**Who it is for**
- Children from six years who want a creepy animal to chase people with. Sold by a toy importer to retail chains, who compare prices again every season.
- The product is a radio-controlled toy spider. The handset is a separate project.
- This is a cheap toy: every piece and every minute of assembly must earn its place.

**What it must do**
- Look like a black widow: black, hairy, with an hourglass on its back and red eyes that light up.
- Drive forward and back, turn left and right, and turn on the spot, at 0.3 m/s or more.
- All eight legs move while it drives, each tip by at least 8 mm.
- Obey the handset's 2.4 GHz signal from 15 m.

**Size and power**
- Look big for its price: leg span of at least 170 mm.
- Fit a tray of 220 x 160 x 65 mm, whatever position the legs stop in.
- Weigh no more than 150 g, ready to run.
- Run on 3 V from cells that any shop sells, for half an hour of driving.

**Use and abuse**
- Dry, smooth indoor floors. Carpet is not required.
- A child leans on its back with 50 N.
- A child holds a leg while it drives, or forces it aside. Nothing may break.
- It falls off tables and runs into walls.
- Toy safety to EN 71-1 and EN IEC 62115. The cells are reached only with a tool, and the cover's screw stays with the cover.

**Volume and making**
- 100,000 a year.
- We are a general toy maker with a tool room, plastics and metal workshops, decoration and assembly lines. Regular suppliers cover castings, textiles, electronics, turned parts, rubber, packaging and standard hardware.

---

**What the numbers ask for**

At 0.12 kg, a stop from 0.42 m/s within 0.2 s takes 0.12 x 2.1 = 0.25 N at the floor. Driving is easy. The hard loads come from the child: 50 N on the back, a leg held against the drive, and falls.

**Wheels carry it, legs only act**

Real walking is the honest answer to "spider", but it loses. At 120 g on four legs, each tip carries 0.29 N. At 75 mm from the hip that is 22 mN m per leg, before any speed. With 16 mm strides at 3.4 cycles a second and two sets of legs taking turns, it makes 2 x 16 x 3.4 = 109 mm/s, a third of the target. So two hidden wheels drive the toy, and the legs swing just clear of the floor.

One motor that steers only in reverse would be cheaper, but can't turn on the spot. Two motors, one per wheel, do that without a steering joint. The wheels stand 30 mm apart behind the waist. A roller 45 mm behind them carries the tail and skids sideways in turns.

**Cells decide the belly**

Two AAA cells lie crosswise in the abdomen. Their bay is 52.4 mm wide outside, and the belly is 53.6 mm at its widest, so only the bay's corners stand out. AA cells are 6 mm longer: the whole ends of their bay would stand out, and they add about 23 g. The receiver board lies above the cells.

**From 10,000 rpm to a crawl**

Each 030 motor gives 0.36 mN m at 10,000 rpm. Three spur stages, 8:24, 8:24 and 8:22, make 24.75:1. The 20 mm wheel then turns at 404 rpm, which is 0.42 m/s. With 0.73 for gear losses, a wheel gets 0.36 x 24.75 x 0.73 = 6.5 mN m. The drive is good for 1.3 N at the two wheels, against the 0.25 N needed.

Two stages (8.25:1) would run at 1.3 m/s. The same 0.2 s stop would then take 0.65 g, and the toy pitches forward at about 0.28 g.

The motors lie crosswise, one on either side of the middle. Two PA6 halves and a middle plate hold them and the gears. PA6 suits, because the steel half axles run straight in its bores. Gears are acetal; those between motor and axle, and the cam gears, turn on 1.5 mm steel pins. The gearbox clears the floor by 2.4 mm; an 18 mm wheel would leave 1.4 mm.

**Eight legs from two wheels**

A third motor for the legs would add 11 g and another driver circuit, and the legs should stop with the spider anyway. So a 16-tooth gear on each axle turns a 32-tooth cam gear at 202 rpm.

- The large eccentric, throw 1.3 mm, slides a leg bar whose cross slots move three legs. The third leg has its pivot on the other side of its drive pin, so it swings against its neighbours.
- The small eccentric, throw 0.7 mm, slides a paw bar. Its hook lifts the front leg, and the leg's weight lowers it.

Play takes 0.6 mm of the 2.6 mm stroke, yet the long legs' tips still travel 15 to 17 mm. The front leg rocks about 5.8 degrees each way on a 5.4 mm arm, which moves its tip 9 mm.

**A leg in a child's fist**

A rigid drive would break a leg or strip a gear. The forks that grip the eccentrics are therefore springs, moulded in one with the acetal bars. With 2 N at the leg fork, the leaf's root sees 2 x 13.8 = 28 N mm on a section 1.6 wide and 1.7 thick, or about 36 MPa, half of what acetal bears. The shell's windows stop a long leg at about 10 degrees and take the rest. A front leg that is lifted simply leaves its hook.

The legs are of impact-grade PP, which bends in a fall where a stiffer plastic may snap. Each lies in one upright plane, so one mould parted in that plane serves left and right, and four moulds make all eight legs.

**Fur that leaves the mould**

The body is two ABS shells, mostly 1.4 mm thick, parted on a plane that rises toward the tail. Ridges in the cavity mould the fur, as furrows up to 0.35 mm deep. On steep walls they run straight down, along the mould's pull. The smooth hourglass needs no extra piece. Left black on black it would hardly show, so our decoration line is to pad-print it red on the upper shell before assembly. The model doesn't have this print yet. The soft TPE fangs and the face with its lamps are trapped between the shells, without screws.

At 100,000 a year, moulding suits nearly every plastic piece. The cell contacts are stamped from phosphor bronze, the half axles are headed from wire, and the aerial is bent from copper wire.

**Power, wires and radio**

Plus runs through a 3 A slide switch, minus straight to the board. A step-up converter holds the controller's 3.3 V when starting motors drag the cells down. A resettable fuse guards against shorts, and the controller must cut a motor that stays blocked. The aerial is 31 mm, a quarter wave at 2.4 GHz, and stays inside the shell.

Three plugs, of which no two are alike, join cells, motors and eyes to the board. The eye wires pass over the gearbox and through a guide on the leg plate. No wire crosses a moving joint. The switch knob sits in a recess of the tail, but still stands 0.4 mm beyond the shell. It meets a flat wall first, which needs a test.

**Built from above, opened from below**

The lower shell carries everything. Roller, door nut and tail clamp go in first, then contacts and switch, then the finished gearbox. The long legs stand by themselves in seats 4.8 mm deep while the bars are laid over their pins. The leg plate's funnels then find the upper trunnions. Face, fangs and board follow, and five screws from below close the upper shell. The battery door hooks in and takes one screw with a waisted shank, which can't fall out of the door.

**Check against the brief**

- Tray: met. About 195 x 140 x 59 mm with the legs at their widest, in 220 x 160 x 65 mm.
- Span: met, 191 mm against 170 mm.
- Mass: met by estimate, 120 g against 150 g; to be weighed.
- Speed: met by calculation at 3 V, 0.42 m/s at the motors' rated speed against 0.3 m/s. What is left of it as the cells sag has to be worked out from the measured driving load.
- Directions and turning on the spot: met by the two separate drives.
- Leg movement: met straight ahead and on the spot. The smallest is 9 mm, at the front legs, against 8 mm. A turn on one wheel alone would move only that side's legs. In every curve the controller must therefore run the inner wheel at no less than a third of the outer one's speed, a rule still to be added to its specification. This makes the tightest curve wider: its radius, to the middle between the wheels, is 15 x (1 + 1/3) / (1 - 1/3) = 30 mm, against 15 mm on one wheel.
- Red eyes: met, with two lamps.
- Black widow look: black and hairy as drawn, but open until the red hourglass is added to the upper shell. What this decorating step costs per toy has to be worked out.
- 3 V from common cells: met, with two 1.5 V AAA cells in series.
- Half an hour: to be tested. Both motors at rated load, eyes and radio draw about 0.5 A, so it needs 0.25 Ah.
- 15 m range: to be tested.
- 50 N on the back: to be tested, on the shell and on the three lug screws that hold the gearbox down against the wheels' push. With 25 N per wheel, the 2 mm axle sees 25 x 2.4 = 60 N mm, or 76 MPa. All 50 N on one wheel make 153 MPa, which it still bears, as soft steel yields only above about 200 MPa.
- Held or forced leg: the leg fork's 36 MPa is safe for a single bend. The paw fork's stress has to be worked out, and so has what both forks bear at 3.4 bends a second while a leg is held. Their life is to be tested, and so are the legs' 4 mm necks when a hand forces a leg on against its window.
- Falls, walls and both standards: to be tested. The captive door screw is provided.
- Price: not costed.

Some weak spots stay open. Braking at 0.21 g leaves little margin before the toy pitches, and after a bump the second legs' tips must catch it. If it pitches in braking, the controller's 0.2 s ramp must become longer. Drooping legs clear the floor by only 1.4 mm, the front tips by a little over 1 mm, so carpet is out. The gears and bearings have no seals against hair and dust; runs on a dusty floor must show whether the axles need guards. The contacts' pressure on the shortest cells needs testing.

design.py (build123d, millimetres) builds the pieces and their assembly, and ends with product, the parts list, where each made piece names the folder of its shop programs. Its other words: bodies: what moves as one, the first standing still; joins: how the copies of a body hold; joints: a tree, each at 0 in the pose drawn; flexible: thin and springy; loops: pins that close a linkage; couples: gears, screws, belts and cables; followers: pushed along until they touch; rolls: how it runs on the floor; cables: drawn only; order: each copy with the way it comes from, and how far; show: about six seconds of the product at work; along: threaded on before the wire is fixed; bends: pressed aside as the other moves; yearly: how many are made in a year; spec: the ratings, loads, sizes and flows of such a product; turn: leaves its place by turning; drives: what moves each axis. Part 1 of 2:

FILE: design.py
"""Radio-controlled black widow spider: two driven wheels, eight moving legs, lit eyes. It faces -y; its left is +x."""
import functools
import math
import random

from build123d import *
from build123d.topology import SkipClean


SIDES = {1: "left", -1: "right"}
DRAFT, PLAY = 0.6, 0.15

# ---------------------------------------------------------------- shells
WALL, THIN_WALL = 1.4, 1.2
SEAM_Z, SEAM_RISE = 16.0, 0.13  # the seam is a plane that rises toward the tail
BELLY_Z = 3.0
FLOOR_Z = BELLY_Z + WALL
# Domes: middle y, half width, half length, height over the seam, fullness, forward lean a mm of height, draft at the rim
HEAD = (1.8, 24.1, 27.8, 23.0, 1.15, 0.0, 3.0)
ABDOMEN = (47.0, 34.8, 35.5, 36.8, 1.0, 0.12, 6.2)
WAIST_BLEND = 6.0
# Levels of the lower shell: share of the way from seam to belly; head and abdomen (middle y, half width, half length); waist from and to; wall, measured level.
BOWL = [(0.0, HEAD[:3], ABDOMEN[:3], (14.1, 20.7), 1.55),
        (0.35, (2.0, 23.4, 27.0), (48.0, 33.0, 34.0), (12.5, 23.0), 1.45),
        (0.7, (2.5, 22.0, 25.3), (50.0, 30.5, 31.4), (9.5, 28.0), 1.6),
        (1.0, (3.3, 19.9, 22.7), (53.0, 26.8, 27.6), (5.5, 36.0), 1.9)]
LIP_STEP, LIP_THICK, LIP_HIGH, LIP_LEAD_IN, LIP_FROM_Y = 0.85, 0.65, 0.9, 0.2, -12.0
BANDS = [(-12.2, 11.6, 1.5), (-2.4, 15.8, 2.0), (7.0, 15.2, 2.2)]  # smooth bands across the head: y, half length, sweep of the ends
BAND_RADIUS, BAND_HIGH = 4.4, 1.3
HOURGLASS = (62.8, 7.5, 5.0, 1.2)  # smooth field behind the crown: middle y, half length, half width at the ends and at the waist
STEEP = (0.07, 0.15, 0.25)  # on walls with so little draft the fur runs straight down, and toward the rim it grows fine and shallow
SMOOTH_PATCH = ((15.5, -19.5, 15.0), 4.6)  # over each front leg: middle and radius
WHORLS = [(0, 2, 44), (0, 46.5, 64)]  # the fur spreads from these
# A furrow of the fur: length, width, depth, how far its cutter is drawn out for the skin's curve, and tries a mm2; straight and V-shaped
LONG_FUR, SHORT_FUR, STUBBLE = (7.5, 1.1, 0.35, 1.6, 0.45), (3.8, 0.85, 0.3, 1.1, 0.35), (2.4, 0.8, 0.3, 0.65, 1.0)
FINE_FUR, BAND_FUR = (3.2, 0.85, 0.18, 1.1, 3.0), (2.8, 0.6, 0.25, 0.8, 4.0)

# ---------------------------------------------------------------- screws: 2 mm tapping screws in cored bosses
SCREW_D, SCREW_HEAD_D, SCREW_HEAD_HIGH = 2.0, 3.8, 1.66
PILOT_D, PILOT_DEEP, CLEAR_D, BOSS_D, BOSS_CORE_D, WELL_D, CHIMNEY_D = 1.6, 5.6, 2.3, 4.4, 2.2, 4.3, 6.3
WELL_NOTCH = (3.6, 7.0)  # width, and how far it ends below the top of its boss
SHELL_SCREWS = [(0, -14.5, 24.0), (26.5, 36.0, 19.5), (-26.5, 36.0, 19.5), (19.2, 71.4, 24.0), (-19.2, 71.4, 24.0)]  # x, y, height at which the bosses meet
# The door's screw is captive: it is screwed once through the door's M2 thread, which then runs free on its waist and won't let it drop. It goes into a steel nut
DOOR_SCREW_LONG, DOOR_SCREW_THREAD, DOOR_SCREW_WAIST, DOOR_TAP_D = 7.0, 3.0, 1.4, 1.6
NUT_FLATS, NUT_HIGH, NUT_BOSS_D = 4.0, 1.6, 7.0  # ISO 4032 M2

# ---------------------------------------------------------------- face
EYE_X, EYE_Z, EYE_FRONT, EYE_MOUND = 3.3, 12.7, -28.3, 3.7
FACE_FLANGE_Y, FACE_FLANGE_THICK, FACE_BRIDGE = -22.9, 1.2, 2.4
LAMP_D, LAMP_FLANGE_D, LAMP_FLANGE_HIGH, LAMP_HIGH, LAMP_PITCH, LAMP_Y = 3.0, 3.8, 1.0, 5.2, 2.54, -25.8  # T-1 lamp
EYE_BOARD = (11.6, 9.0, 1.0, 2.7)  # width, height, thickness, lamps over its lower edge
EYE_WIRE_PADS = [(-4.4, 4.8), (-2.0, 4.8)]
FANG_X, FANG_Z, FANG_ROOT, FANG_COLLAR_D = 9.9, 13.0, -25.0, 5.2
FANG = [(0, 0, 4.0), (1.5, 0, 3.3), (4, -0.4, 3.0), (7, -1.2, 2.9), (9.8, -2.4, 2.6), (12.2, -3.7, 1.7)]  # forward, up, thickness
FANG_NECK, FANG_NECK_LONG, FANG_FLANGE_D, FANG_FLANGE_THICK = 2.5, 2.1, 3.8, 1.0

# ---------------------------------------------------------------- legs
# Each leg lies in one upright plane, so one moulding serves left and right. Its segments are rows of (out from the pivot, height, thickness).
ROOT_Z, PAW_Z = 12.1, 9.4
FOOT_Z = 2.6  # a long leg droops 1.2 in its seats, and then clears the floor by 1.4
FRONT_LEG = [[(4.8, PAW_Z, 4.2), (7.6, 9.4, 5.0), (10.3, 10.3, 6.3)],
             [(10.3, 10.3, 5.1), (12.4, 12.8, 5.8), (13.9, 17.0, 6.1), (16.2, 24.5, 5.5), (18.2, 29.0, 5.9), (21.6, 31.2, 6.5)],
             [(21.6, 31.2, 5.2), (25.1, 30.8, 5.1), (28.7, 29.4, 5.1), (34.2, 26.4, 5.5), (39.2, 22.0, 6.6)],
             [(39.2, 22.0, 5.0), (42.4, 17.3, 5.1), (44.0, 12.5, 4.3), (44.6, 7.6, 3.1)]]
SECOND_LEG = [[(9.0, ROOT_Z, 4.6), (16.3, 13.8, 5.4), (22.6, 17.6, 5.6), (29.3, 23.7, 5.6), (35.9, 29.8, 5.8), (40.6, 33.0, 5.8), (44.5, 34.6, 6.3)],
              [(44.5, 34.6, 4.9), (52.1, 34.0, 5.0), (59.9, 32.5, 5.4), (67.5, 31.0, 5.9), (71.9, 29.8, 6.2), (75.3, 28.1, 6.1)],
              [(75.3, 28.1, 4.5), (78.1, 22.0, 4.7), (80.8, 14.2, 4.5), (82.8, 7.5, 4.1), (84.0, FOOT_Z, 3.3)]]
THIRD_LEG = [[(19.8, ROOT_Z, 5.0), (23.0, 14.7, 5.4), (27.6, 18.6, 5.4), (33.9, 24.4, 5.8), (39.0, 29.4, 6.2), (42.2, 31.7, 6.3), (45.2, 32.7, 6.3)],
             [(45.2, 32.7, 5.0), (51.2, 33.5, 5.2), (58.5, 33.6, 5.8), (65.0, 33.4, 6.2), (70.3, 32.1, 6.3)],
             [(70.3, 32.1, 4.8), (75.5, 26.3, 5.6), (80.1, 19.1, 5.3), (84.3, 11.0, 4.6), (87.2, FOOT_Z, 3.7)]]
REAR_LEG = [[(6.2, ROOT_Z, 4.9), (11.5, 16.0, 5.3), (17.9, 22.4, 4.9), (23.5, 29.1, 5.1), (29.1, 35.6, 5.8), (34.7, 41.5, 6.3), (39.0, 45.0, 6.5)],
            [(39.0, 45.0, 4.9), (44.6, 46.3, 5.2), (51.9, 45.8, 5.3), (59.3, 44.1, 5.4), (66.8, 40.8, 6.1), (72.3, 36.4, 6.4)],
            [(72.3, 36.4, 4.8), (75.5, 28.4, 4.9), (77.4, 19.6, 4.5), (78.4, 10.9, 3.9), (78.6, FOOT_Z, 3.2)]]
LEG_FURROWS, LEG_FURROW_DEEP, LEG_FURROW_LONG, RING_STEP = 16, 0.38, (5.0, 8.0), 1.6  # the fur: furrows round a leg, and the step between its sections
FURROW_FADE = 0.16  # toward the mould's parting the furrows fade at this rate, so that no ridge hooks in the steel
# Left legs: pivot x and y, heading from +x, the drive pin's place along the leg, and half the width of its window in the shell, which stops it at about 10 degrees
LEVER = 10.6
LONG_LEGS = {"second": (15.6, -10.8, -24.5, -LEVER, 2.8), "third": (6.6, 0.8, -5.0, LEVER, 4.75), "rear": (17.0, 9.3, 12.7, -LEVER, 2.85)}
FRONT = (10.6, -15.7, -51.0, 0.0, 2.45)
NECK_D, HUB_D, COLLAR_D, TRUNNION_D, SEAT_D, DRIVE_PIN_D, LEVER_END_D, GATE_PAD_D = 4.0, 4.6, 3.4, 3.0, 3.2, 2.4, 3.0, 2.6
# A long leg stands by itself in its deep lower seat, 3 degrees aslant at most, and a funnel in the leg plate finds its upper trunnion
SEAT_Z, SEAT_DEEP, SEAT_BOSS_D, UPPER_SEAT_Z, FUNNEL, LEAD_IN = 9.8, 4.8, 5.6, 20.2, 0.55, 0.35
PAW_HUB_D, PAW_HUB_HALF, PAW_TRUNNION_D, PAW_SEAT_D, PAW_TRUNNION_HALF = 4.6, 2.1, 2.5, 2.7, 4.0
PAW_BALL_D, PAW_BALL_Z, PAW_NOTCH_Z = 2.4, 14.8, (6.7, 15.3)

# ---------------------------------------------------------------- leg bars
# The leg bar's stroke is 2.6. Play takes 0.6 of it (fork 0.05, cam's pin 0.17, slot 0.2, trunnion 0.2), so a long leg is still driven 5.4 degrees each way, 16 at its tip in all.
THROW, PAW_THROW, OVERRUN = 1.3, 0.7, 0.5
BAR_Z, BAR_THICK, PAW_BAR_THICK = 14.5, 1.7, 1.5
BAR_MID_Z, PAW_BAR_Z = BAR_Z + BAR_THICK / 2, BAR_Z + BAR_THICK + 0.05  # the paw bar lies on the leg bar
LEG_BAR_X, PAW_BAR_X, LEG_FORK_X = (8.7, 14.8), (2.45, 4.45), (5.75, 7.75)
BAR_SLOT, BAR_RIM = (4.7, 2.6), 1.2
GUIDE_X, GUIDE_Y, GUIDE_D, GUIDE_POST_D = 12.5, (-4.5, 13.0), 2.0, 2.8  # two pegs guide each leg bar
# The forks are springs that guard the drive. Swinging the legs takes 0.2 N; a leg that is held, or forced to its stop against the cam, bends its fork 2.8 with 2 N, to 35 MPa, half of what acetal bears.
LEG_FORK_TOP, LEG_FORK_BACK, LEG_FORK_NECK, FORK_POST_Y, FORK_LEAF, FORK_PLAY = 34.8, 2.4, 1.0, 9.0, (1.25, 1.7), 0.02  # a leaf's thickness at tip and root
PAW_FORK_TOP, PAW_FORK_BACK, PAW_FORK_LEAF, PAW_FORK_PLAY = 29.6, 1.6, 1.2, 0.1
PAW_HOOK = (1.3, 3.0, 13.9)  # thickness, width and lower end
# A front leg's weight always pulls its bar the same way. Guides, fork and cradle lie close on the loaded side and have their play on the other, so that the leg doesn't sag.
PAW_PADS, PAW_GUIDE = (0.72, 0.9), (8.1, 0.22)  # from the bar to the middles of its front and rear outer pad; y of the guide between the bars, and from a bar to its tip
PAW_FORK_Y, PAW_CRADLE_OUT = -0.06, 0.08  # how far fork and cradle stand off the middle of cam and trunnion
BAR_REST = (6.8, 4.2)  # y and half length of the rib on which the inner sides of both leg bars ride
PLATE_Z, PLATE_THICK, PLATE_SCREW_Y = PAW_BAR_Z + PAW_BAR_THICK + PLAY, 1.4, (-3.6, 4.6)
PLATE_KEEPER = (8.0, -15.5)  # ribs of the upper shell hold the plate down over the front legs
WIRE_GUIDE = (2.8, 8.3, 30.0)  # where the leg plate holds the eyes' wires, above the paw fork

# ---------------------------------------------------------------- gearbox
MODULE, PRESSURE_ANGLE, BACKLASH, SHIFT, CENTRE_PLAY = 0.5, 20.0, 0.03, 0.3, 0.1
PINION_TEETH, WHEEL_TEETH, AXLE_TEETH, TAKE_OFF_TEETH, CAM_TEETH = 8, 24, 22, 16, 32
RATIO = (WHEEL_TEETH / PINION_TEETH) ** 2 * AXLE_TEETH / PINION_TEETH
GEAR_FACE, PINION_FACE = 1.8, 2.4
TYRE_D, RIM_D, RIDGE_D, WHEEL_WIDE, TRACK = 20.0, 16.0, 17.0, 4.0, 30.0
AXLE_Y, AXLE_Z = 28.0, TYRE_D / 2
AXLE_D, AXLE_X, AXLE_BORE, AXLE_GRIP, AXLE_CHAMFER = 2.0, 0.55, 2.12, 1.98, 0.3
PIN_D, PIN_LONG, PIN_SEAT, PIN_BORE, PIN_BOSS_D = 1.5, 10.0, 1.55, 1.62, 3.5  # ISO 2338 pins
LEG_CAM_D, PAW_CAM_D, CAM_WIDE, CAM_RECESS = 7.9, 4.7, 3.0, 1.1
CAM_CORE = (3.2, 1.7)  # radius and diameter of the hole that cores out the thick side of the large eccentric
TIMING_HOLE = (5.2, 1.5)  # radius and diameter; it stands straight under or over the cam's pin at mid stroke, when the bars are laid in
MIDDLE_HALF, CASE_INSIDE, CASE_OUTSIDE, EAR_THICK, EAR_BOSS_LONG = 1.0, 10.2, 11.6, 2.0, 6.8
# How far from the middle plane each part begins.
PINION_X, FIRST_X, SECOND_X, AXLE_GEAR_X, CAM_X, PIN_X, FIRST_PIN_X = 1.2, 1.5, 3.65, 5.85, 2.0, 0.5, 0.0
MOTOR_D, MOTOR_FLATS, MOTOR_LONG, MOTOR_BOSS_D, MOTOR_SHAFT_D, MOTOR_SHAFT_OUT, MOTOR_TAG = 15.5, 12.0, 18.6, 4.8, 1.5, 4.8, (5.0, 2.2)  # 030 motor
MOTOR_SHAFT_FLAT, PINION_BORE = 0.5, 1.485  # the flat's distance from the axis; the pinion is pressed on
MOTOR_RPM, MOTOR_RATED, MOTOR_STALL, GEAR_YIELD = 10000, 0.00036, 0.002, 0.73
FRONT_LUG, REAR_LUG, LUG_THICK, LUG_RIM, FRONT_LUG_HALF = (0, 10.8, 10.0), (7.5, 55.8, 22.6), 1.8, 2.5, 3.5  # x, y and underside at the screw
LUGS = [FRONT_LUG, *((side * REAR_LUG[0], *REAR_LUG[1:]) for side in SIDES)]  # one on the middle plate and one on each half


def toward(start, far, degrees):
    return start + Vector(far, 0).rotate(Axis.Z, degrees)


def bearing_of(start, end):
    return math.degrees(math.atan2(end.Y - start.Y, end.X - start.X))


def spacing(teeth, other):
    return MODULE * (teeth + other) / 2 + CENTRE_PLAY


# The gearbox is drawn on the plane YZ about the axle.
AXLE = Vector(0, 0)
SECOND_GEAR = toward(AXLE, spacing(PINION_TEETH, AXLE_TEETH), 58)
FIRST_GEAR = {side: toward(SECOND_GEAR, spacing(PINION_TEETH, WHEEL_TEETH), 65 + 30 * side) for side in SIDES}
MOTOR = {side: toward(FIRST_GEAR[side], spacing(PINION_TEETH, WHEEL_TEETH), 65 + 15 * side) for side in SIDES}
CAM = toward(AXLE, spacing(TAKE_OFF_TEETH, CAM_TEETH), 135)
CASE_ROOM = [(AXLE, 6.25), (MOTOR[-1], 8.05), (MOTOR[1], 8.05)]
CASE_EARS = [(*CASE_ROOM[0], 196), (*CASE_ROOM[1], 62), (*CASE_ROOM[2], 75)]
CASE_MOUTH = (-2.7, -0.25)  # the case is open ahead of and above this corner, for the forks
GEARBOX = Plane((0, AXLE_Y, AXLE_Z), x_dir=(0, 1, 0), z_dir=(1, 0, 0))

# ---------------------------------------------------------------- cells, switch, roller and receiver
CELL_D, CELL_LONG, CELL_CAP, CELL_Y, CELL_Z = 10.3, 44.3, (3.7, 1.2), (49.6, 60.4), 10.2  # IEC R03 (AAA), 10.5 x 44.5 at most
BAY_HALF, BAY_Y, BAY_TOP, BAY_WALL, BAY_END = 24.3, (44.1, 65.9), 15.7, 1.3, 1.9
CLIP_Z, CLIP_THICK, CLIP_RADIUS, CLIP_WIDE, CLIP_GRIP, CLIP_ROOM = 27.0, 0.3, 0.6, 7.0, 0.2, 0.3
CLIP_FORK_Z = -1.6  # where the bridge's two leaves part
KEEPER_Y = (CELL_Y[0] + 2, CELL_Y[1] - 2)  # ribs of the upper shell that keep the contacts down when a cell is pushed in
CLIP_CROWN, CLIP_HALF = (BAY_END + CLIP_ROOM + CLIP_THICK) / 2, (BAY_END - CLIP_GRIP + CLIP_THICK) / 2  # the crown clears the wall; the jaws lean in and grip it with their ends
CLIP_PATH = [(CLIP_HALF, -4.3), (CLIP_CROWN, CLIP_THICK / 2), (-CLIP_CROWN, CLIP_THICK / 2), (-CLIP_HALF, -4.0), (-3.3, CELL_Z - CLIP_Z), (-1.9, CELL_Z - CLIP_Z - 2)]
TAG_Z, TAG_LONG, TAG_WIDE, TAG_HOLE_AT, TAG_HOLE_D = -4.7, 3.0, 2.6, 2.0, 1.0  # solder tag of a cell contact
TAGGED_PATH = [(CLIP_HALF + TAG_LONG, TAG_Z), (CLIP_HALF, TAG_Z), *CLIP_PATH[1:]]
DOOR_THICK, DOOR_TAB_X, DOOR_TAB_WIDE, DOOR_EAR, DOOR_EAR_D, DOOR_EAR_TOP = 1.4, 8.0, 6.0, (10.4, 70.1), 6.3, 6.2
SWITCH_AT, SWITCH_SIZE, SWITCH_PITCH, SWITCH_TAG, KNOB, KNOB_OUT, KNOB_TRAVEL = (0, 79.9, 24.3), (12.8, 6.8, 6.4), 4.7, 4.0, (3.8, 3.0), 3.0, 2.2  # SS12D10
KNOB_ROOM = 2.5  # beside the knob at either end of its travel, for a fingertip
SWITCH = Plane(SWITCH_AT, x_dir=(1, 0, 0), z_dir=(0, -1, 0))
ROLLER_D, ROLLER_WIDE, ROLLER_Y = 10.0, 5.0, AXLE_Y + 45
CLAMP_Z, CLAMP_SCREWS = 11.0, [(side * DOOR_EAR[0], 75.5) for side in SIDES]
NUT_Z = CLAMP_Z - NUT_HIGH - 0.05
BOARD_AT, BOARD_SIZE, BOARD_CORNER, BOARD_HOLES = (0, 65.0, 28.0), (30.0, 22.0, 1.2), 3.0, [(-11.5, -2.0), (11.5, -2.0)]
# A series of sockets: pitch, length beyond the outer pins, width, height, the pins' offset from the middle, their holes, and the top of the plug
JST_PH, JST_XH = (2.0, 3.9, 4.5, 6.0, 0.55, 0.75, 8.0), (2.5, 4.9, 5.75, 7.0, 0.55, 1.0, 9.8)
SOCKETS = {"supply": (-10.0, -7.5, 2, JST_XH), "motors": (0.0, -8.0, 4, JST_PH), "eyes": (10.5, -8.0, 2, JST_PH)}  # x, y, poles, series: no two plugs are alike
AERIAL_AT, AERIAL_D, AERIAL_LONG, AERIAL_HIGH, AERIAL_BEND, AERIAL_TAIL = (10.5, 8.0), 0.6, 31.0, 11.5, 3.0, 2.2  # a quarter wave at 2.4 GHz
AERIAL_TURN = 15  # it runs across and a little forward, clear of the shell
AERIAL_RUN = AERIAL_LONG - AERIAL_HIGH + AERIAL_BEND * (2 - math.pi / 2)
WIRE_D, LEAD_HOLE, BOARD_HOLE_D = 0.9, 0.9, 2.2  # 28 AWG wire


# ================================================================ shapes that several pieces share
def tan(degrees):
    return math.tan(math.radians(degrees))


def peg(root, tip, d, draft=DRAFT):
    """A boss, or the pin that cores a hole: d across at its tip."""
    way = Vector(tip) - Vector(root)
    plane = Plane(root, z_dir=way)
    return Solid.make_cone(d / 2 + way.length * tan(draft), d / 2, way.length, plane) if draft else Solid.make_cylinder(d / 2, way.length, plane)


def post(x, y, root, tip, d, draft=DRAFT):
    return peg((x, y, root), (x, y, tip), d, draft)


def pilot(x, y, mouth, end):
    """The cored hole in which a tapping screw cuts its thread."""
    return post(x, y, mouth, end, PILOT_D + 0.06 - 2 * abs(end - mouth) * tan(DRAFT))


def funnel(x, y, mouth, deep, d):
    """The lead-in of a hole d across, from its mouth to deep above or below it."""
    return post(x, y, mouth, mouth + deep, d, 45)


def slab(xs, ys, root, tip, draft=DRAFT, radius=0.0):
    """A rib, or the steel that cores a pocket, from height root to tip: xs and ys hold at its tip."""
    grow, up = abs(tip - root) * tan(draft), Vector(0, 0, tip - root)
    foot = Face.make_rect(abs(xs[1] - xs[0]) + 2 * grow, abs(ys[1] - ys[0]) + 2 * grow, Plane((sum(xs) / 2, sum(ys) / 2, root), x_dir=(1, 0, 0), z_dir=up))
    foot = foot.fillet_2d(radius + grow, foot.vertices()) if radius else foot
    return Solid.extrude_taper(foot, up, draft) if draft else Solid.extrude(foot, up)


def about(middle, half):
    return middle - half, middle + half


def hull(circles, grow=0.0):
    """The face round circles (centre, radius) that are listed anticlockwise."""
    lines = []
    for (a, r), (b, s) in zip(circles, circles[1:] + circles[:1]):
        out = (b - a).normalized().rotate(Axis.Z, -math.degrees(math.acos((r - s) / (b - a).length)))
        lines.append(Edge.make_line(a + out * (r + grow), b + out * (s + grow)))
    arcs = [Edge.make_tangent_arc(p @ 1, p % 1, q @ 0) for p, q in zip(lines, lines[1:] + lines[:1])]
    return Face(Wire([edge for pair in zip(lines, arcs) for edge in pair]))


def seam_z(y):
    return SEAM_Z + SEAM_RISE * y


SEAM = Plane((0, 0, SEAM_Z), x_dir=(1, 0, 0), z_dir=(0, -SEAM_RISE, 1))


def dome(y, half_width, half_length, height, fullness, lean, draft, wall=0.0):
    """A dome on an elliptic plan, from 1 below the seam."""
    a, b, h = half_width - wall + tan(draft), half_length - wall + tan(draft), height - wall + 1
    crown = Edge.make_bezier((0, a, 0), (0, a - h * tan(draft), h), (0, 0, h), weights=[1, fullness, 1])
    profile = Face(Wire([crown, Edge.make_line((0, 0, h), (0, 0, 0)), Edge.make_line((0, 0, 0), (0, a, 0))]))
    ball = Solid.revolve(profile, 360, Axis.Z).rotate(Axis.Z, 180 if y == HEAD[0] else 0)
    return ball.transform_geometry(Matrix([[1, 0, 0, 0], [0, b / a, -lean, y + lean], [0, SEAM_RISE * b / a, 1 - SEAM_RISE * lean, seam_z(y + lean) - 1]]))


@functools.cache
def back(walls=0.0):
    """Head and abdomen above the seam, blended at the waist; with walls = 1, the room under them."""
    both = dome(*HEAD, walls * WALL).fuse(dome(*ABDOMEN, walls * WALL)).split(SEAM, Keep.TOP)
    crease = [e for e in both.edges() if e.bounding_box().size.X > 1 and e.center().Z > seam_z(e.center().Y) + 1]
    return both.fillet(WAIST_BLEND + walls * WALL, crease)


def outline(level, inset=0.0, lift=0.0):
    """The lower shell's outline at one of its levels."""
    share, head, abdomen, waist, _ = level
    spot = lambda x, y: Vector(x, y, seam_z(y) * (1 - share) + BELLY_Z * share + lift)
    arcs = []
    for (y, a, b), end, way in ((head, waist[0], -1), (abdomen, waist[1], 1)):
        reach = math.acos(way * (end - y) / b)
        turns = [reach * (k / 8 - 1) for k in range(17)]
        arcs.append(Edge.make_spline([spot(-way * (a - inset) * math.sin(t), y + way * (b - inset) * math.cos(t)) for t in turns]))
    sides = [Edge.make_spline([p @ 1, q @ 0], [p % 1, q % 0]) for p, q in (arcs, arcs[::-1])]
    return Wire([arcs[0], sides[0], arcs[1], sides[1]])


@functools.cache
def bowl(walls=0.0):
    """The body below the seam; with walls = 1, the room in it."""
    whole = Solid.make_loft([outline(level, walls * level[4]) for level in BOWL])
    return whole.split(Plane.XY.offset(BELLY_Z + walls * WALL), Keep.TOP) if walls else whole


def rim_step(inset, low, high, from_y, slope=LIP_LEAD_IN):
    """All that lies inside the seam's outline, between two heights over the seam and behind from_y."""
    step = Solid.make_loft([outline(BOWL[0], inset + slope * lift, lift) for lift in (low, high)], True)
    return step.split(Plane((0, from_y, 0), z_dir=(0, 1, 0)), Keep.TOP)


def furrowed_ring(radius, depth, run, lanes):
    """A leg's section at run along it. Ridges and furrows take turns; each furrow comes and goes at its own pace, and fades near the mould's parting."""
    points = []
    for k, (pace, phase) in enumerate(lanes):
        turn, swell = 360 * k / len(lanes), math.sin(pace * run + phase)
        deep = depth * min(1, FURROW_FADE * radius * abs(tan(turn)) / LEG_FURROW_DEEP)
        points.append(toward(Vector(), radius + deep * (0.2 + 0.15 * swell if k % 2 == 0 else -0.35 - 0.55 * swell), turn))
    return Wire.make_polygon(points)


def tube(rows, square_to, noses, furrow_depth=0.0):
    """A round limb through rows of (x, z, thickness). Its end faces stand square to the path or to the ways given, and are rounded by noses."""
    path, dice = Edge.make_spline(rows), random.Random(rows[0][0])
    lanes = [(math.tau / dice.uniform(*LEG_FURROW_LONG), dice.uniform(0, math.tau)) for _ in range(2 * LEG_FURROWS)]
    first, last = noses[0], path.length - noses[1]
    count, turns = round((last - first) / RING_STEP), [math.radians(degrees) for degrees in (25, 55, 90)]
    stations = ([(first * (1 - math.sin(t)), first * (1 - math.cos(t))) for t in turns[::-1] if first] + [(first + (last - first) * k / count, 0) for k in range(count + 1)]
                + [(last + noses[1] * math.sin(t), noses[1] * (1 - math.cos(t))) for t in turns])
    rings = []
    for run, narrower in stations:
        (x, z, thick), (dx, dz, _) = path @ (run / path.length), path % (run / path.length)
        way = Vector(dx, 0, dz).normalized()
        for end, near in zip(square_to, (1 - run / 9, 1 - (path.length - run) / 9)):
            if end is not None and near > 0:
                way += (end - way) * near ** 2
        radius, depth = thick / 2 - narrower, furrow_depth * max(0, min(1, (run - first) / 2, (last - run - 1) / 2))
        ring = furrowed_ring(radius, depth, run, lanes) if furrow_depth else Wire.make_circle(radius)
        rings.append(Plane((x, 0, z), x_dir=way.cross(Vector(0, 1, 0)), z_dir=way) * ring)
    return Solid.make_loft(rings)


def segments(leg):
    """A leg's segments. Each ends in a flared knuckle, from whose face the next one grows."""
    heading = lambda p, q: Vector(q[0] - p[0], 0, q[1] - p[1]).normalized()
    faces = [Vector(1, 0, 0), *((heading(*a[-2:]) + heading(*b[:2])).normalized() for a, b in zip(leg, leg[1:])), None]
    noses = [(a[-1][2] - b[0][2]) / 2 - 0.12 for a, b in zip(leg, leg[1:])] + [0.42 * leg[-1][-1][2]]
    return [tube(rows, faces[k:k + 2], (0.0 if k else 0.4, noses[k]), LEG_FURROW_DEEP) for k, rows in enumerate(leg)]


def on_back(x, y):
    """The point of the back over x, y, and its normal."""
    return max(back().find_intersection_points(Axis((x, y, 0), (0, 0, 1))), key=lambda hit: hit[0].Z)


def band_spine(y, half_length, sweep):
    middles = []
    for share in [k / 7.4 for k in range(-8, 9)]:
        point, normal = on_back(share * half_length, y + sweep * share ** 2)
        middles.append(point + normal * (BAND_HIGH * (1 - share ** 6) - BAND_RADIUS))
    return middles


def band(*row):
    """One smooth band across the head, sunk into it but for its crest."""
    middles = band_spine(*row)
    path = Edge.make_spline(middles)
    ways = [path.tangent_at(p) for p in middles]
    return Solid.make_loft([Wire.make_circle(BAND_RADIUS, Plane(p, x_dir=Vector(0, -1, 0).cross(way), z_dir=way)) for p, way in zip(middles, ways)])


def furrow(point, normal, way, length, width, depth):
    """The cutter for one furrow of the fur: a flat pyramid, point down."""
    across, top, keel = normal.cross(way), point + normal * depth / 2, point - normal * depth
    rim = [top + 0.75 * reach for reach in (way * length, across * width, -way * length, -across * width)]
    return Solid(Shell([Face(Wire.make_polygon(rim))] + [Face(Wire.make_polygon([q, p, keel])) for p, q in zip(rim, rim[1:] + rim[:1])]))


def apart(one, other):
    """Whether two furrows (middle, way, length, width) keep clear of each other."""
    far, length, width = math.dist(one[0], other[0]), (one[2] + other[2]) / 2, (one[3] + other[3]) / 2
    if far > length:
        return True
    runs = [abs(sum((a - b) * w for a, b, w in zip(one[0], other[0], way))) for way in (one[1], other[1])]
    return all(run / length + math.sqrt(max(far ** 2 - run ** 2, 0)) / width > 1.1 for run in runs)


def fur(bare, *coats):
    """Cutters for fur. bare(point) says where no furrow may reach. A coat is its faces; a comb, which gives the way that the fur lies at a point and normal, or None."""
    dice, laid, cutters = random.Random(1), [], []
    for faces, comb, (length, width, depth, stretch, tries), balls in coats:
        for face in faces:
            for _ in range(round(tries * face.area)):
                u, v = dice.random(), dice.random()
                point, normal, long = face.position_at(u, v), face.normal_at(u, v), length * dice.uniform(0.8, 1.1)
                way = comb(point, normal)
                if way is None:
                    continue
                way = (way - normal * way.dot(normal)).normalized()
                new = (tuple(point), tuple(way), long, width)
                if any(bare(point + way * long * k / 4) for k in range(-2, 3)) or not all(apart(new, old) for old in laid) or not face.is_inside(point, 0.01):
                    continue
                along = [tuple(point + way * long * stretch * reach) for reach in (-0.75, -0.4, 0, 0.4, 0.75)]
                if all(math.dist(spot, centre) > radius for centre, radius in balls for spot in along):
                    laid.append(new)
                    cutters.append(furrow(point, normal, way, long * stretch, width, depth))
    return cutters


def furred(shape, furrows):
    with SkipClean():
        return shape.cut(*furrows).solids().sort_by(SortBy.VOLUME)[-1]


def leg_place(leg, side):
    x, y, heading = leg[:3]
    return Pos(side * x, y, 0) * Rot(0, 0, heading if side > 0 else 180 - heading)


def drive_pin(leg, side=1):
    return (leg_place(leg, side) * Pos(leg[3], 0, BAR_MID_Z)).position


# ================================================================ shells
def eye_section(grow):
    """The outline of the two eye mounds, about the middle between the lamps."""
    with BuildSketch() as section:
        with GridLocations(2 * EYE_X, 0, 2, 1):
            Circle(EYE_MOUND + grow)
        Rectangle(2 * EYE_X, 2 * (FACE_BRIDGE + grow))
    return section.face()


FACE = Plane((0, FACE_FLANGE_Y, EYE_Z), x_dir=(1, 0, 0), z_dir=(0, -1, 0))


def fang_collars():
    collars = [peg((side * FANG_X, FANG_ROOT + FANG_NECK_LONG + FANG_FLANGE_THICK, FANG_Z), (side * FANG_X, FANG_ROOT, FANG_Z), FANG_COLLAR_D, 0) for side in SIDES]
    return [c.fillet(0.5, c.edges().sort_by(Axis.Y)[:1]) for c in collars]


def nose_openings():
    """The seats of face and fangs, half in each shell."""
    seats, behind = [Solid.extrude(FACE.offset(-FACE_FLANGE_THICK - 0.1) * eye_section(0.08), (0, -8, 0))], FANG_ROOT + FANG_NECK_LONG - 0.05
    for side in SIDES:
        half = FANG_NECK / 2 + 0.05
        seats.append(slab(about(side * FANG_X, half), (FANG_ROOT - 1, behind + 0.5), FANG_Z - half, FANG_Z + half, 0))
        seats.append(peg((side * FANG_X, behind, FANG_Z), (side * FANG_X, behind + 3, FANG_Z), FANG_FLANGE_D + 0.2, 0))
    return seats


def paw_notches(root, tip):
    return [leg_place(FRONT, side) * slab((PAW_HUB_D / 2 + 0.3, 9), about(0, FRONT[4]), root, tip, 1) for side in SIDES]


def upper_openings():
    second = LONG_LEGS["second"]
    notches = [leg_place(second, side) * slab((1, 12), about(0, second[4]), 11.0, ROOT_Z + NECK_D / 2 + 0.6, 1) for side in SIDES]
    return nose_openings() + paw_notches(11.0, PAW_NOTCH_Z[1]) + notches


def among_bands(point):
    return BANDS[0][0] < point.Y < BOWL[0][3][0] and abs(point.X) < BANDS[-1][1] - 2


def back_comb(point, normal):
    if normal.Z < STEEP[1] or among_bands(point):
        return None
    way = point - Vector(WHORLS[point.Y > BOWL[0][3][0] + 3])
    return (way - normal * way.dot(normal)).normalized() + Vector(math.copysign(0.55 * normal.Z * math.exp(-abs(point.X) / 12), point.X), 0, 0)


def flank_comb(point, normal):
    return Vector(0, 0, -1) if STEEP[0] < normal.Z < STEEP[1] else None


def rim_comb(point, normal):
    """Fine fur on the steep walls of head and abdomen, down to the rim and to the mounds of the eyes."""
    return Vector(0, 0, -1) if 0 < normal.Z < STEEP[2] and point.Y < ABDOMEN[0] else None


def band_comb(point, normal):
    """Between the bands the fur fans out from the middle one."""
    return Vector(point.X / 6, math.copysign(1, point.Y - BANDS[1][0]), 0) if BANDS[0][0] < point.Y < BANDS[-1][0] and abs(point.X) < BANDS[1][1] + 2 else None


def waist_comb(point, normal):
    return Vector(0, -1, normal.Z - 1) if normal.Z > 0.25 else None


def stubble_comb(point, normal):
    """Short fur round the bands and at the foot of the abdomen."""
    return Vector(-point.X / 20, 1, normal.Y * (normal.Z - 1)) if BANDS[0][0] - 6 < point.Y < BOWL[0][3][1] + 4 and abs(point.X) < BANDS[-1][1] else None


def back_bare(point):
    x, y = abs(point.X), point.Y
    middle, half_length, at_ends, at_waist = HOURGLASS
    return (point.Z < seam_z(y) + (2.8 if y < -15 else 0.4) or math.dist((x, y, point.Z), SMOOTH_PATCH[0]) < SMOOTH_PATCH[1]
            or abs(y - middle) < half_length and x < at_waist + (at_ends - at_waist) * abs(y - middle) / half_length + 0.5)


@functools.cache
def make_upper_shell():
    with BuildPart() as shell:
        add(back())
        for row in BANDS:
            add(band(*row))
        add([collar.split(SEAM, Keep.TOP) for collar in fang_collars()])
        add(back(1), mode=Mode.SUBTRACT)
        add(rim_step(LIP_STEP - 0.1, -1, LIP_HIGH + PLAY, LIP_FROM_Y - 1), mode=Mode.SUBTRACT)
        for x, y, low in SHELL_SCREWS:
            roof = on_back(x, y)[0].Z
            add(post(x, y, roof + 6, low, BOSS_D).cut(roof_space()))
            add(pilot(x, y, low, low + 8), mode=Mode.SUBTRACT)
        add(slab(about(0, 0.6), (FACE_FLANGE_Y - 3, FACE_FLANGE_Y - 0.05), EYE_Z + 14, EYE_Z + 1).cut(roof_space()))  # rib that the face's flange bears on
        add([slab((side * BAY_HALF, side * ABDOMEN[1]), about(y, THIN_WALL / 2), CLIP_Z + 25, CLIP_Z + CLIP_THICK + 0.2).cut(roof_space()) for side in SIDES for y in KEEPER_Y])
        for side in SIDES:  # ribs that keep the switch in its cradle, and the leg plate down
            add(slab(about(side * SWITCH_PITCH, THIN_WALL / 2), (SWITCH_AT[1] - 3, SWITCH_AT[1] + 3), SWITCH_AT[2] + 25, SWITCH_AT[2] + SWITCH_SIZE[1] / 2 + 0.05).cut(roof_space()))
            add(slab(about(side * PLATE_KEEPER[0], THIN_WALL / 2), (PLATE_KEEPER[1] - 9, PLATE_KEEPER[1]), PLATE_Z + 20, PLATE_Z + PLATE_THICK + 0.05).cut(roof_space()))
        add(upper_openings(), mode=Mode.SUBTRACT)
    waist, head, abdomen = back().faces().filter_by(GeomType.PLANE, reverse=True).sort_by(SortBy.AREA)
    bands = [(tuple(p), BAND_RADIUS + 0.12) for row in BANDS for p in band_spine(*row)]
    hollow = [(tuple(waist.position_at(0.5, k / 40)), 2.4) for k in range(41)]
    collars = [((side * FANG_X, FANG_ROOT + 1, FANG_Z), FANG_COLLAR_D / 2 + 0.4) for side in SIDES]
    coats = [([head, abdomen], back_comb, size, bands + hollow + collars) for size in (LONG_FUR, SHORT_FUR)]
    coats += [([waist], waist_comb, STUBBLE, []), ([head], band_comb, BAND_FUR, bands), ([head, abdomen], stubble_comb, STUBBLE, bands),
              ([head, abdomen], flank_comb, LONG_FUR, hollow + collars), ([head, abdomen], rim_comb, FINE_FUR, hollow + collars)]
    return furred(shell.part, fur(back_bare, *coats))


@functools.cache
def roof_space():
    """All above the seam that lies beyond the middle of the upper shell's wall."""
    return Solid.make_box(100, 140, 70, Plane((-50, -40, 0))).split(SEAM, Keep.TOP).cut(back(0.5))


def bay_block(grow, low, half, draft=DRAFT):
    """The cell bay's room, or with grow its outside: its roof follows the two cells."""
    block = slab(about(0, half), (BAY_Y[0] - grow, BAY_Y[1] + grow), low, BAY_TOP + grow, draft)
    return block.fillet(CELL_D / 2 + 0.3 + grow, block.edges().filter_by(Axis.X).group_by(Axis.Z)[-1])


def ear_pocket(grow, low, high):
    x, y = DOOR_EAR
    half = DOOR_EAR_D / 2 + grow
    return slab(about(x, half), (BAY_Y[1] - half - 2, y + half), low, high, radius=half - 0.05)


def underside_pockets():
    """What opens downward: the cell bay, the seats of its door, the cores of the tall bosses and the wells of the shell screws."""
    pockets = [bay_block(0, BELLY_Z - 1, BAY_HALF), ear_pocket(0.25, BELLY_Z - 1, DOOR_EAR_TOP), post(*DOOR_EAR, DOOR_EAR_TOP, NUT_Z, CLEAR_D)]
    pockets += [slab(about(side * DOOR_TAB_X, DOOR_TAB_WIDE / 2 + 0.2), (BAY_Y[0] - BAY_WALL - 0.2, BAY_Y[0] + 1), BELLY_Z - 1, DOOR_EAR_TOP + 0.1) for side in SIDES]
    for x, y, top in SHELL_SCREWS[1:]:  # where a well breaks out of the sloping wall, a notch leaves no feather edge
        pockets.append(Pos(x, y, 0) * Rot(0, 0, bearing_of(Vector(0, ABDOMEN[0]), Vector(x, y))) * slab((0, 6), about(0, WELL_NOTCH[0] / 2), BELLY_Z - 1, top - WELL_NOTCH[1]))
    pockets += [post(0, y, BELLY_Z - 1, PLATE_Z - PILOT_DEEP - THIN_WALL, BOSS_CORE_D) for y in PLATE_SCREW_Y]
    pockets += [post(x, BOARD_AT[1] + y, CELL_Z, BOARD_AT[2] - PILOT_DEEP - THIN_WALL, BOSS_CORE_D) for x, y in BOARD_HOLES]
    return pockets + [post(x, y, 0, top - WALL, WELL_D) for x, y, top in SHELL_SCREWS]


def lower_openings():
    """What opens upward through the rim: the windows of the legs and of the switch's knob, and the seats of face and fangs."""
    windows = [leg_place(leg, side) * slab((max(leg[3], 0) - HUB_D / 2 - 0.4, 24), about(0, leg[4]), SEAT_Z + 12, SEAT_Z, 1, 2) for leg in LONG_LEGS.values() for side in SIDES]
    hubs = [leg_place(FRONT, side) * slab((-PAW_HUB_D / 2 - 0.4, 4), about(0, PAW_HUB_HALF + PLAY), SEAT_Z + 5.5, PAW_NOTCH_Z[0] + 0.2) for side in SIDES]
    knob = slab(about(0, (KNOB[0] + KNOB_TRAVEL) / 2 + KNOB_ROOM), (SWITCH_AT[1], SWITCH_AT[1] + 4), SWITCH_AT[2] + 5, SWITCH_AT[2] - KNOB[1] / 2 - 0.25, 1)
    return windows + hubs + [knob] + paw_notches(SEAT_Z + 6.5, PAW_NOTCH_Z[0]) + nose_openings()


def belly_comb(point, normal):
    return Vector(0, 0, -1) if normal.Z < -0.05 else None  # fur of the abdomen's underside


def belly_bare(point):
    x, y, z = abs(point.X), point.Y, point.Z
    return (y < 40 - 0.75 * z or not BELLY_Z + 1 < z < seam_z(y) - 0.6 or any(math.hypot(x - a, y - b) < WELL_D for a, b, _ in SHELL_SCREWS)
            or x < BAY_HALF + 3.5 and BAY_Y[0] - 3 < y < BAY_Y[1] + 3 or math.dist(tuple(point), SWITCH_AT) < SWITCH_SIZE[0] / 2)


@functools.cache
def make_lower_shell():
    root, outer = FLOOR_Z - 0.4, BAY_HALF + BAY_END
    with BuildPart() as fittings:  # what stands close to the wall is trimmed to it
        add(bay_block(BAY_WALL, root, outer))
        add([post(x, y, root, top, CHIMNEY_D) for x, y, top in SHELL_SCREWS[1:]])
        add([post(side * leg[0], leg[1], root, SEAT_Z, SEAT_BOSS_D) for leg in LONG_LEGS.values() for side in SIDES])
        add([leg_place(FRONT, side) * slab((-2.5, 4), (way * PAW_HUB_HALF, way * (PAW_TRUNNION_HALF + 1.1)), root, SEAT_Z - 0.05) for side in SIDES for way in SIDES])
        add([post(x, y, root, CLAMP_Z, BOSS_D) for x, y in CLAMP_SCREWS])
        add(slab(about(0, PIN_LONG / 2 + 2.6), about(ROLLER_Y, 1.9), root, ROLLER_D / 2 + PIN_D / 2))
        add(ear_pocket(0.25 + THIN_WALL, root, DOOR_EAR_TOP + BAY_WALL))
        add(slab(about(0, 0.6), (FACE_FLANGE_Y - 3, FACE_FLANGE_Y - 0.05), root, EYE_Z - 1))
        add(slab(about(0, 0.6), (FACE_FLANGE_Y + FACE_FLANGE_THICK + EYE_BOARD[2] + 0.1, SHELL_SCREWS[0][1] - 2.5), root, EYE_Z + 0.3))  # backs the eye board
        add(bowl(0.5), mode=Mode.INTERSECT)
    with BuildPart() as hips:  # the seats of the second legs stand a little out of the bowl
        add([post(side * LONG_LEGS["second"][0], LONG_LEGS["second"][1], SEAT_Z - 0.5, SEAT_Z - SEAT_DEEP - THIN_WALL, SEAT_BOSS_D - 0.3) for side in SIDES])
        fillet(hips.edges().group_by(Axis.Z)[0], 1.0)
    with BuildPart() as shell:
        add([bowl(), hips.part])
        add(slab(about(0, outer + 0.1), (BAY_Y[0] - BAY_WALL - 0.2, BAY_Y[1] + BAY_WALL + 0.2), BELLY_Z + 13, BELLY_Z, 2, 2))  # the bay's corners stand out of the bowl
        add([collar.split(SEAM, Keep.BOTTOM) for collar in fang_collars()])
        add(bowl(1), mode=Mode.SUBTRACT)
        add(rim_step(LIP_STEP, 0, LIP_HIGH, LIP_FROM_Y).cut(rim_step(LIP_STEP + LIP_THICK, -1, 2, LIP_FROM_Y - 1, 0)))
        add(fittings.part)
        add(post(*SHELL_SCREWS[0][:2], root, SHELL_SCREWS[0][2], CHIMNEY_D))
        add(slab(about(0, GUIDE_X), about(GUIDE_Y[0], THIN_WALL / 2), root, SEAT_Z - 0.3))  # braces the front guides
        add(slab(about(0, THIN_WALL / 2), (PLATE_SCREW_Y[1], FRONT_LUG[1]), root, FRONT_LUG[2] - 0.5))  # braces the boss of the gearbox's front lug
        add(slab(about(0, BAR_REST[1]), about(BAR_REST[0], THIN_WALL / 2), root, BAR_Z - 0.05))
        for side in SIDES:  # a leg bar rides on that rib, and on two posts and their pointed pegs; the front peg is also a dowel for the leg plate
            for y, top in zip(GUIDE_Y, (PLATE_Z + PLATE_THICK, PLATE_Z - 1)):
                add(post(side * GUIDE_X, y, root, BAR_Z - 0.05, GUIDE_POST_D))
                add(post(side * GUIDE_X, y, BAR_Z - 0.05, top, GUIDE_D - 2 * (top - BAR_Z) * tan(DRAFT)))
                add(post(side * GUIDE_X, y, top, top + 0.8, GUIDE_D / 2, 25))
        for side in SIDES:  # a window in the bay's roof for each contact, and the wall that the contacts straddle
            add([slab((side * (BAY_HALF - 3.5), side * (BAY_HALF + 0.3)), about(y, CLIP_WIDE / 2 + 0.3), CLIP_Z, BAY_TOP - 2.2) for y in CELL_Y], mode=Mode.SUBTRACT)
            add(slab((side * BAY_HALF, side * outer), (CELL_Y[0] - CLIP_WIDE / 2 - 0.7, CELL_Y[1] + CLIP_WIDE / 2 + 0.7), BAY_TOP - 2.3, CLIP_Z - CLIP_RADIUS / 2))
        bosses = [(0, y, root, PLATE_Z) for y in PLATE_SCREW_Y] + [(x, y, BAY_TOP + 0.5 if z > BAY_TOP else root, z) for x, y, z in LUGS]
        bosses += [(x, BOARD_AT[1] + y, BAY_TOP - 2.5, BOARD_AT[2]) for x, y in BOARD_HOLES]
        add([post(*boss, BOSS_D) for boss in bosses] + [post(*DOOR_EAR, DOOR_EAR_TOP, CLAMP_Z, NUT_BOSS_D)])
        extrude(Pos(*DOOR_EAR, NUT_Z) * hexagon(NUT_FLATS + 0.1), NUT_HIGH + 1, taper=-2, mode=Mode.SUBTRACT)
        add([pilot(x, y, top, top - PILOT_DEEP) for x, y, _, top in bosses], mode=Mode.SUBTRACT)
        add([pilot(x, y, CLAMP_Z, CLAMP_Z - PILOT_DEEP) for x, y in CLAMP_SCREWS], mode=Mode.SUBTRACT)
        add(underside_pockets(), mode=Mode.SUBTRACT)
        add([post(x, y, top - 2 * WALL, top, CLEAR_D, 0) for x, y, top in SHELL_SCREWS], mode=Mode.SUBTRACT)
        add(lower_openings(), mode=Mode.SUBTRACT)
        for side in SIDES:
            for x, y, *_ in LONG_LEGS.values():
                add([post(side * x, y, SEAT_Z, SEAT_Z - SEAT_DEEP, SEAT_D), funnel(side * x, y, SEAT_Z, -LEAD_IN, SEAT_D)], mode=Mode.SUBTRACT)
            add(leg_place(FRONT, side) * Pos(PAW_CRADLE_OUT, 0) * cradle(PAW_Z, PAW_SEAT_D, PAW_TRUNNION_HALF + 0.2), mode=Mode.SUBTRACT)
            add(slab(about(side * TRACK / 2, WHEEL_WIDE / 2 + 0.7), about(AXLE_Y, 9.2), FLOOR_Z + 2, BELLY_Z - 1, 0, 1), mode=Mode.SUBTRACT)
        add(slab(about(0, TRACK / 2), (AXLE_Y - 5.9, AXLE_Y + 6.2), FLOOR_Z + 2, BELLY_Z - 1, 0), mode=Mode.SUBTRACT)  # the gearbox's belly
        add(slab(about(0, ROLLER_WIDE / 2 + 0.3), about(ROLLER_Y, ROLLER_D / 2 + 0.5), FLOOR_Z + 2, BELLY_Z - 1, 0, 0.8), mode=Mode.SUBTRACT)
        add(Pos(0, ROLLER_Y, 0) * Rot(0, 0, 90) * cradle(ROLLER_D / 2, PIN_SEAT, PIN_LONG / 2 + PLAY), mode=Mode.SUBTRACT)
    return furred(shell.part, fur(belly_bare, (bowl().faces().filter_by(GeomType.PLANE, reverse=True), belly_comb, LONG_FUR, [])))


def hexagon(flats):
    with BuildSketch() as section:
        RegularPolygon(flats / 2, 6, major_radius=False)
    return section.face()


def cradle(z, d, half_length):
    """A U-shaped seat, open upward, for a shaft along y at height z."""
    with BuildPart() as seat:
        with BuildSketch(Plane.XZ):
            with Locations((0, z + 1)):
                SlotCenterToCenter(2, d, rotation=90)
        extrude(amount=half_length, both=True)
    return seat.part


def make_battery_door(hole=SCREW_D):
    front, top = BAY_Y[0] + 0.05, BELLY_Z + DOOR_THICK
    with BuildPart() as door:
        add(slab(about(0, BAY_HALF - 0.1), (front, BAY_Y[1] - 0.05), BELLY_Z, top, 0, 0.6))
        with BuildSketch(Plane.XY.offset(BELLY_Z)):
            with Locations(DOOR_EAR):
                Circle(DOOR_EAR_D / 2)
                Rectangle(DOOR_EAR_D, DOOR_EAR[1] - BAY_Y[1] + 0.8, align=(Align.CENTER, Align.MAX))
        extrude(amount=DOOR_EAR_TOP - BELLY_Z, taper=DRAFT)
        add(post(*DOOR_EAR, BELLY_Z, DOOR_EAR_TOP - DOOR_THICK, WELL_D - 0.1), mode=Mode.SUBTRACT)
        add(post(*DOOR_EAR, BELLY_Z, DOOR_EAR_TOP, hole, 0), mode=Mode.SUBTRACT)  # tapped M2
        for side in SIDES:  # tabs that hook over the floor
            xs = about(side * DOOR_TAB_X, DOOR_TAB_WIDE / 2)
            add(slab(xs, (front - BAY_WALL, front + 0.5), BELLY_Z, DOOR_EAR_TOP - 0.3, 0))
            add(slab(xs, (front - BAY_WALL - 1.6, front - 0.5), FLOOR_Z + PLAY, DOOR_EAR_TOP - 0.3, 0))
            add(slab(about(side * 17.5, 0.5), (CELL_Y[0] - 2, CELL_Y[1] + 2), top - 0.2, CELL_Z - CELL_D / 2 - 0.12))  # ribs under the cells
    return door.part


# ================================================================ face, fangs and legs
def make_face():
    long = FACE_FLANGE_Y - EYE_FRONT
    with BuildPart() as face:
        with BuildPart(mode=Mode.PRIVATE) as mound:
            add(post(0, 0, 0, long, 2 * EYE_MOUND - 0.2, 1))
            fillet(mound.edges().sort_by(Axis.Z)[-1], 1.5)
        with GridLocations(2 * EYE_X, 0, 2, 1):
            add(mound.part)
        add(slab(about(0, EYE_X), about(0, FACE_BRIDGE - 0.1), 0, long - 1.8, 1))
        with BuildSketch():
            add(eye_section(0))
            with Locations((0, 0.5)):
                RectangleRounded(EYE_X + 1, 2 * EYE_MOUND + 0.6, 0.5)
        extrude(amount=-FACE_FLANGE_THICK)
        for side in SIDES:
            add(post(side * EYE_X, 0, -FACE_FLANGE_THICK, FACE_FLANGE_Y - LAMP_Y + LAMP_FLANGE_HIGH, LAMP_FLANGE_D + 0.2), mode=Mode.SUBTRACT)
            add(post(side * EYE_X, 0, 0, long, LAMP_D + 0.1, 0), mode=Mode.SUBTRACT)
    return face.part

def make_fang():
    with BuildPart() as fang:
        add(tube(FANG, (Vector(1, 0, 0), None), (0, 0.7)))
        with Locations((-FANG_NECK_LONG / 2, 0, 0)):
            Box(FANG_NECK_LONG, FANG_NECK, FANG_NECK)
        add(peg((-FANG_NECK_LONG, 0, 0), (-FANG_NECK_LONG - FANG_FLANGE_THICK, 0, 0), FANG_FLANGE_D, 0))
    return fang.part


def leg_on(root, rows):
    with BuildPart() as leg:
        add(root)
        add(segments(rows))
    return leg.part


def swinging_root(rows, pin):
    """Neck, hub, upright trunnions and drive pin of a long leg. The pin stands on the neck, or on a lever behind the hub."""
    with BuildPart() as root:
        add(peg((0, 0, ROOT_Z), (rows[0][0][0] + 0.4, 0, ROOT_Z), NECK_D, 0))
        add(post(0, 0, SEAT_Z + 0.05, BAR_Z - 0.25, HUB_D, 0))
        if pin < 0:
            extrude(Pos(0, 0, ROOT_Z) * hull([(Vector(pin, 0), LEVER_END_D / 2), (Vector(), NECK_D / 2 - 0.1)]), NECK_D / 2 - 0.1, both=True)
        add(peg((0, 0, ROOT_Z), (min(pin - LEVER_END_D / 2, -HUB_D / 2) - 0.05, 0, ROOT_Z), GATE_PAD_D, 0))
        add(post(0, 0, ROOT_Z, PLATE_Z - 0.3, COLLAR_D, 0))
        add(post(0, 0, SEAT_Z - SEAT_DEEP + 0.2, UPPER_SEAT_Z - PLAY, TRUNNION_D, 0))
        add(post(pin, 0, ROOT_Z, BAR_Z + BAR_THICK - 0.05, DRIVE_PIN_D, 0))
        rings = root.edges().filter_by(GeomType.CIRCLE).group_by(Axis.Z)
        chamfer(rings[0] + rings[-1] + rings[-3], LEAD_IN)
    return root.part


@functools.cache
def make_second_leg():
    return leg_on(swinging_root(SECOND_LEG, LONG_LEGS["second"][3]), SECOND_LEG)


@functools.cache
def make_third_leg():
    return leg_on(swinging_root(THIRD_LEG, LONG_LEGS["third"][3]), THIRD_LEG)


@functools.cache
def make_rear_leg():
    return leg_on(swinging_root(REAR_LEG, LONG_LEGS["rear"][3]), REAR_LEG)


@functools.cache
def make_front_leg():
    with BuildPart() as root:  # neck, hub, level trunnions and the arm that the paw bar rocks
        with Locations(Pos(0, 0, PAW_Z) * Rot(90, 0, 0)):
            Cylinder(PAW_HUB_D / 2, 2 * PAW_HUB_HALF)
            Cylinder(PAW_TRUNNION_D / 2, 2 * PAW_TRUNNION_HALF)
        rings = root.edges().filter_by(GeomType.CIRCLE).group_by(Axis.Y)
        chamfer(rings[0] + rings[-1], 0.3)
        add(peg((-PAW_HUB_D / 2 - 0.05, 0, PAW_Z), (FRONT_LEG[0][0][0] + 0.4, 0, PAW_Z), 2 * PAW_HUB_HALF - 0.2, 0))
        add(post(0, 0, PAW_Z + 1, PAW_BALL_Z, PAW_BALL_D - 0.5, 4))
        with Locations((0, 0, PAW_BALL_Z)):
            Sphere(PAW_BALL_D / 2, rotation=(0, 0, 90))
    return leg_on(root.part, FRONT_LEG)


# ================================================================ leg drive
CAM_Y, CAM_Z = AXLE_Y + CAM.X, AXLE_Z + CAM.Y


FORK_KNEE_Z, FORK_TIP_Z = CAM_Z + THROW + 0.6, BAR_Z + BAR_THICK


def upright(corners, xs, foot, radius):
    """A side view of (y, z), rounded at its top, between drafted flanks that stand at xs at height foot."""
    top = max(z for _, z in corners)
    taper = (top + 1 - foot) * tan(DRAFT)
    with BuildPart() as solid:
        with BuildSketch(Plane.YZ) as view:
            Polygon(*corners, align=None)
            fillet(view.vertices().group_by(Axis.Y)[-1], radius)
        extrude(amount=xs[1] + 1, dir=(1, 0, 0))
        add(slab((xs[0] + taper, xs[1] - taper), about(CAM_Y, 15), foot - 3, top + 1), mode=Mode.INTERSECT)
    return solid.part


def leg_fork_gap():
    """The room under the leg fork: behind its post, in which the front leaf gives way, and round the eccentric."""
    (tip, root), half, under = FORK_LEAF, LEG_CAM_D / 2 + FORK_PLAY, LEG_FORK_TOP - LEG_FORK_BACK
    lean = lambda z: (z - CAM_Z) * tan(DRAFT)
    mouth = lambda way: [(CAM_Y + way * (half + 0.5), FORK_TIP_Z), (CAM_Y + way * (half - lean(FORK_TIP_Z + 0.7)), FORK_TIP_Z + 0.7)][::-way]
    corners = [(FORK_POST_Y + root + lean(BAR_Z - 1), BAR_Z - 1), (FORK_POST_Y + root + lean(under), under), (CAM_Y - half - root + lean(under), under), (CAM_Y - half - tip, FORK_TIP_Z),
               *mouth(-1), (CAM_Y - half + lean(under), under), (CAM_Y + LEG_FORK_NECK, under), (CAM_Y + half - lean(FORK_KNEE_Z), FORK_KNEE_Z), *mouth(1),
               (CAM_Y + half + 2 * tip, FORK_TIP_Z), (CAM_Y + half + 3 * tip, BAR_Z - 1)]
    return upright(corners, (LEG_FORK_X[0] - 1, LEG_FORK_X[1] + 1), BAR_Z, 0.9)


def leg_fork():
    """A post, from whose back two leaves hang down and lie on the eccentric. The rear leaf leans away from the motor."""
    (tip, root), rear = FORK_LEAF, CAM_Y + LEG_CAM_D / 2 + FORK_PLAY + FORK_LEAF[0]
    lean = lambda z: (z - CAM_Z) * tan(DRAFT)
    corners = [(FORK_POST_Y + lean(BAR_Z), BAR_Z), (FORK_POST_Y + lean(LEG_FORK_TOP), LEG_FORK_TOP), (CAM_Y + LEG_FORK_NECK + tip, LEG_FORK_TOP),
               (rear - lean(FORK_KNEE_Z), FORK_KNEE_Z), (rear - lean(BAR_Z), BAR_Z)]
    return upright(corners, LEG_FORK_X, BAR_Z, root).cut(leg_fork_gap())


def bar_slots(grow=0.0):
    """The plan of a leg bar's cross slots for the drive pins, and of its long slots for the guides."""
    with BuildSketch(Plane.XY.offset(BAR_Z)) as slots:
        with Locations([(pin.X, pin.Y) for pin in map(drive_pin, LONG_LEGS.values())]):
            SlotOverall(BAR_SLOT[0] + 2 * grow, BAR_SLOT[1] + 2 * grow)
        with Locations([(GUIDE_X, y) for y in GUIDE_Y]):
            SlotCenterToCenter(2 * (THROW + OVERRUN), GUIDE_D + 0.2 + 2 * grow, rotation=90)
    return slots.sketch.faces()


def make_left_leg_bar():
    pins, half = [drive_pin(leg) for leg in LONG_LEGS.values()], LEG_BAR_X[1] - GUIDE_X
    front, rear = GUIDE_Y[0] - THROW - OVERRUN, pins[-1].Y + BAR_SLOT[1] / 2 + BAR_RIM
    with BuildPart() as bar:
        with BuildSketch(Plane.XY.offset(BAR_Z)):
            Polygon((LEG_BAR_X[0], front - half), (GUIDE_X, front - half), (LEG_BAR_X[1], front), (LEG_BAR_X[1], GUIDE_Y[1] + THROW + OVERRUN),
                    (GUIDE_X - half, GUIDE_Y[1] + THROW + OVERRUN), (GUIDE_X - half, rear - 0.1), (LEG_BAR_X[0], rear - 0.1), align=None)
            with Locations((GUIDE_X, front)):
                Circle(half)
            with Locations([(pin.X, pin.Y) for pin in pins]):
                SlotOverall(BAR_SLOT[0] + 2 * BAR_RIM, BAR_SLOT[1] + 2 * BAR_RIM)
            with Locations((LEG_FORK_X[0] - 0.1, pins[-1].Y)):  # the foot of the fork's post
                Rectangle(LEG_FORK_X[1] - LEG_FORK_X[0] + 0.2, FORK_POST_Y + FORK_LEAF[1] - 0.2 - pins[-1].Y, align=Align.MIN)
        extrude(amount=BAR_THICK)
        extrude(bar_slots(), BAR_THICK, mode=Mode.SUBTRACT)
        extrude(bar_slots(LEAD_IN), LEAD_IN + 0.1, taper=45, mode=Mode.SUBTRACT)
        add(leg_fork())
    return bar.part
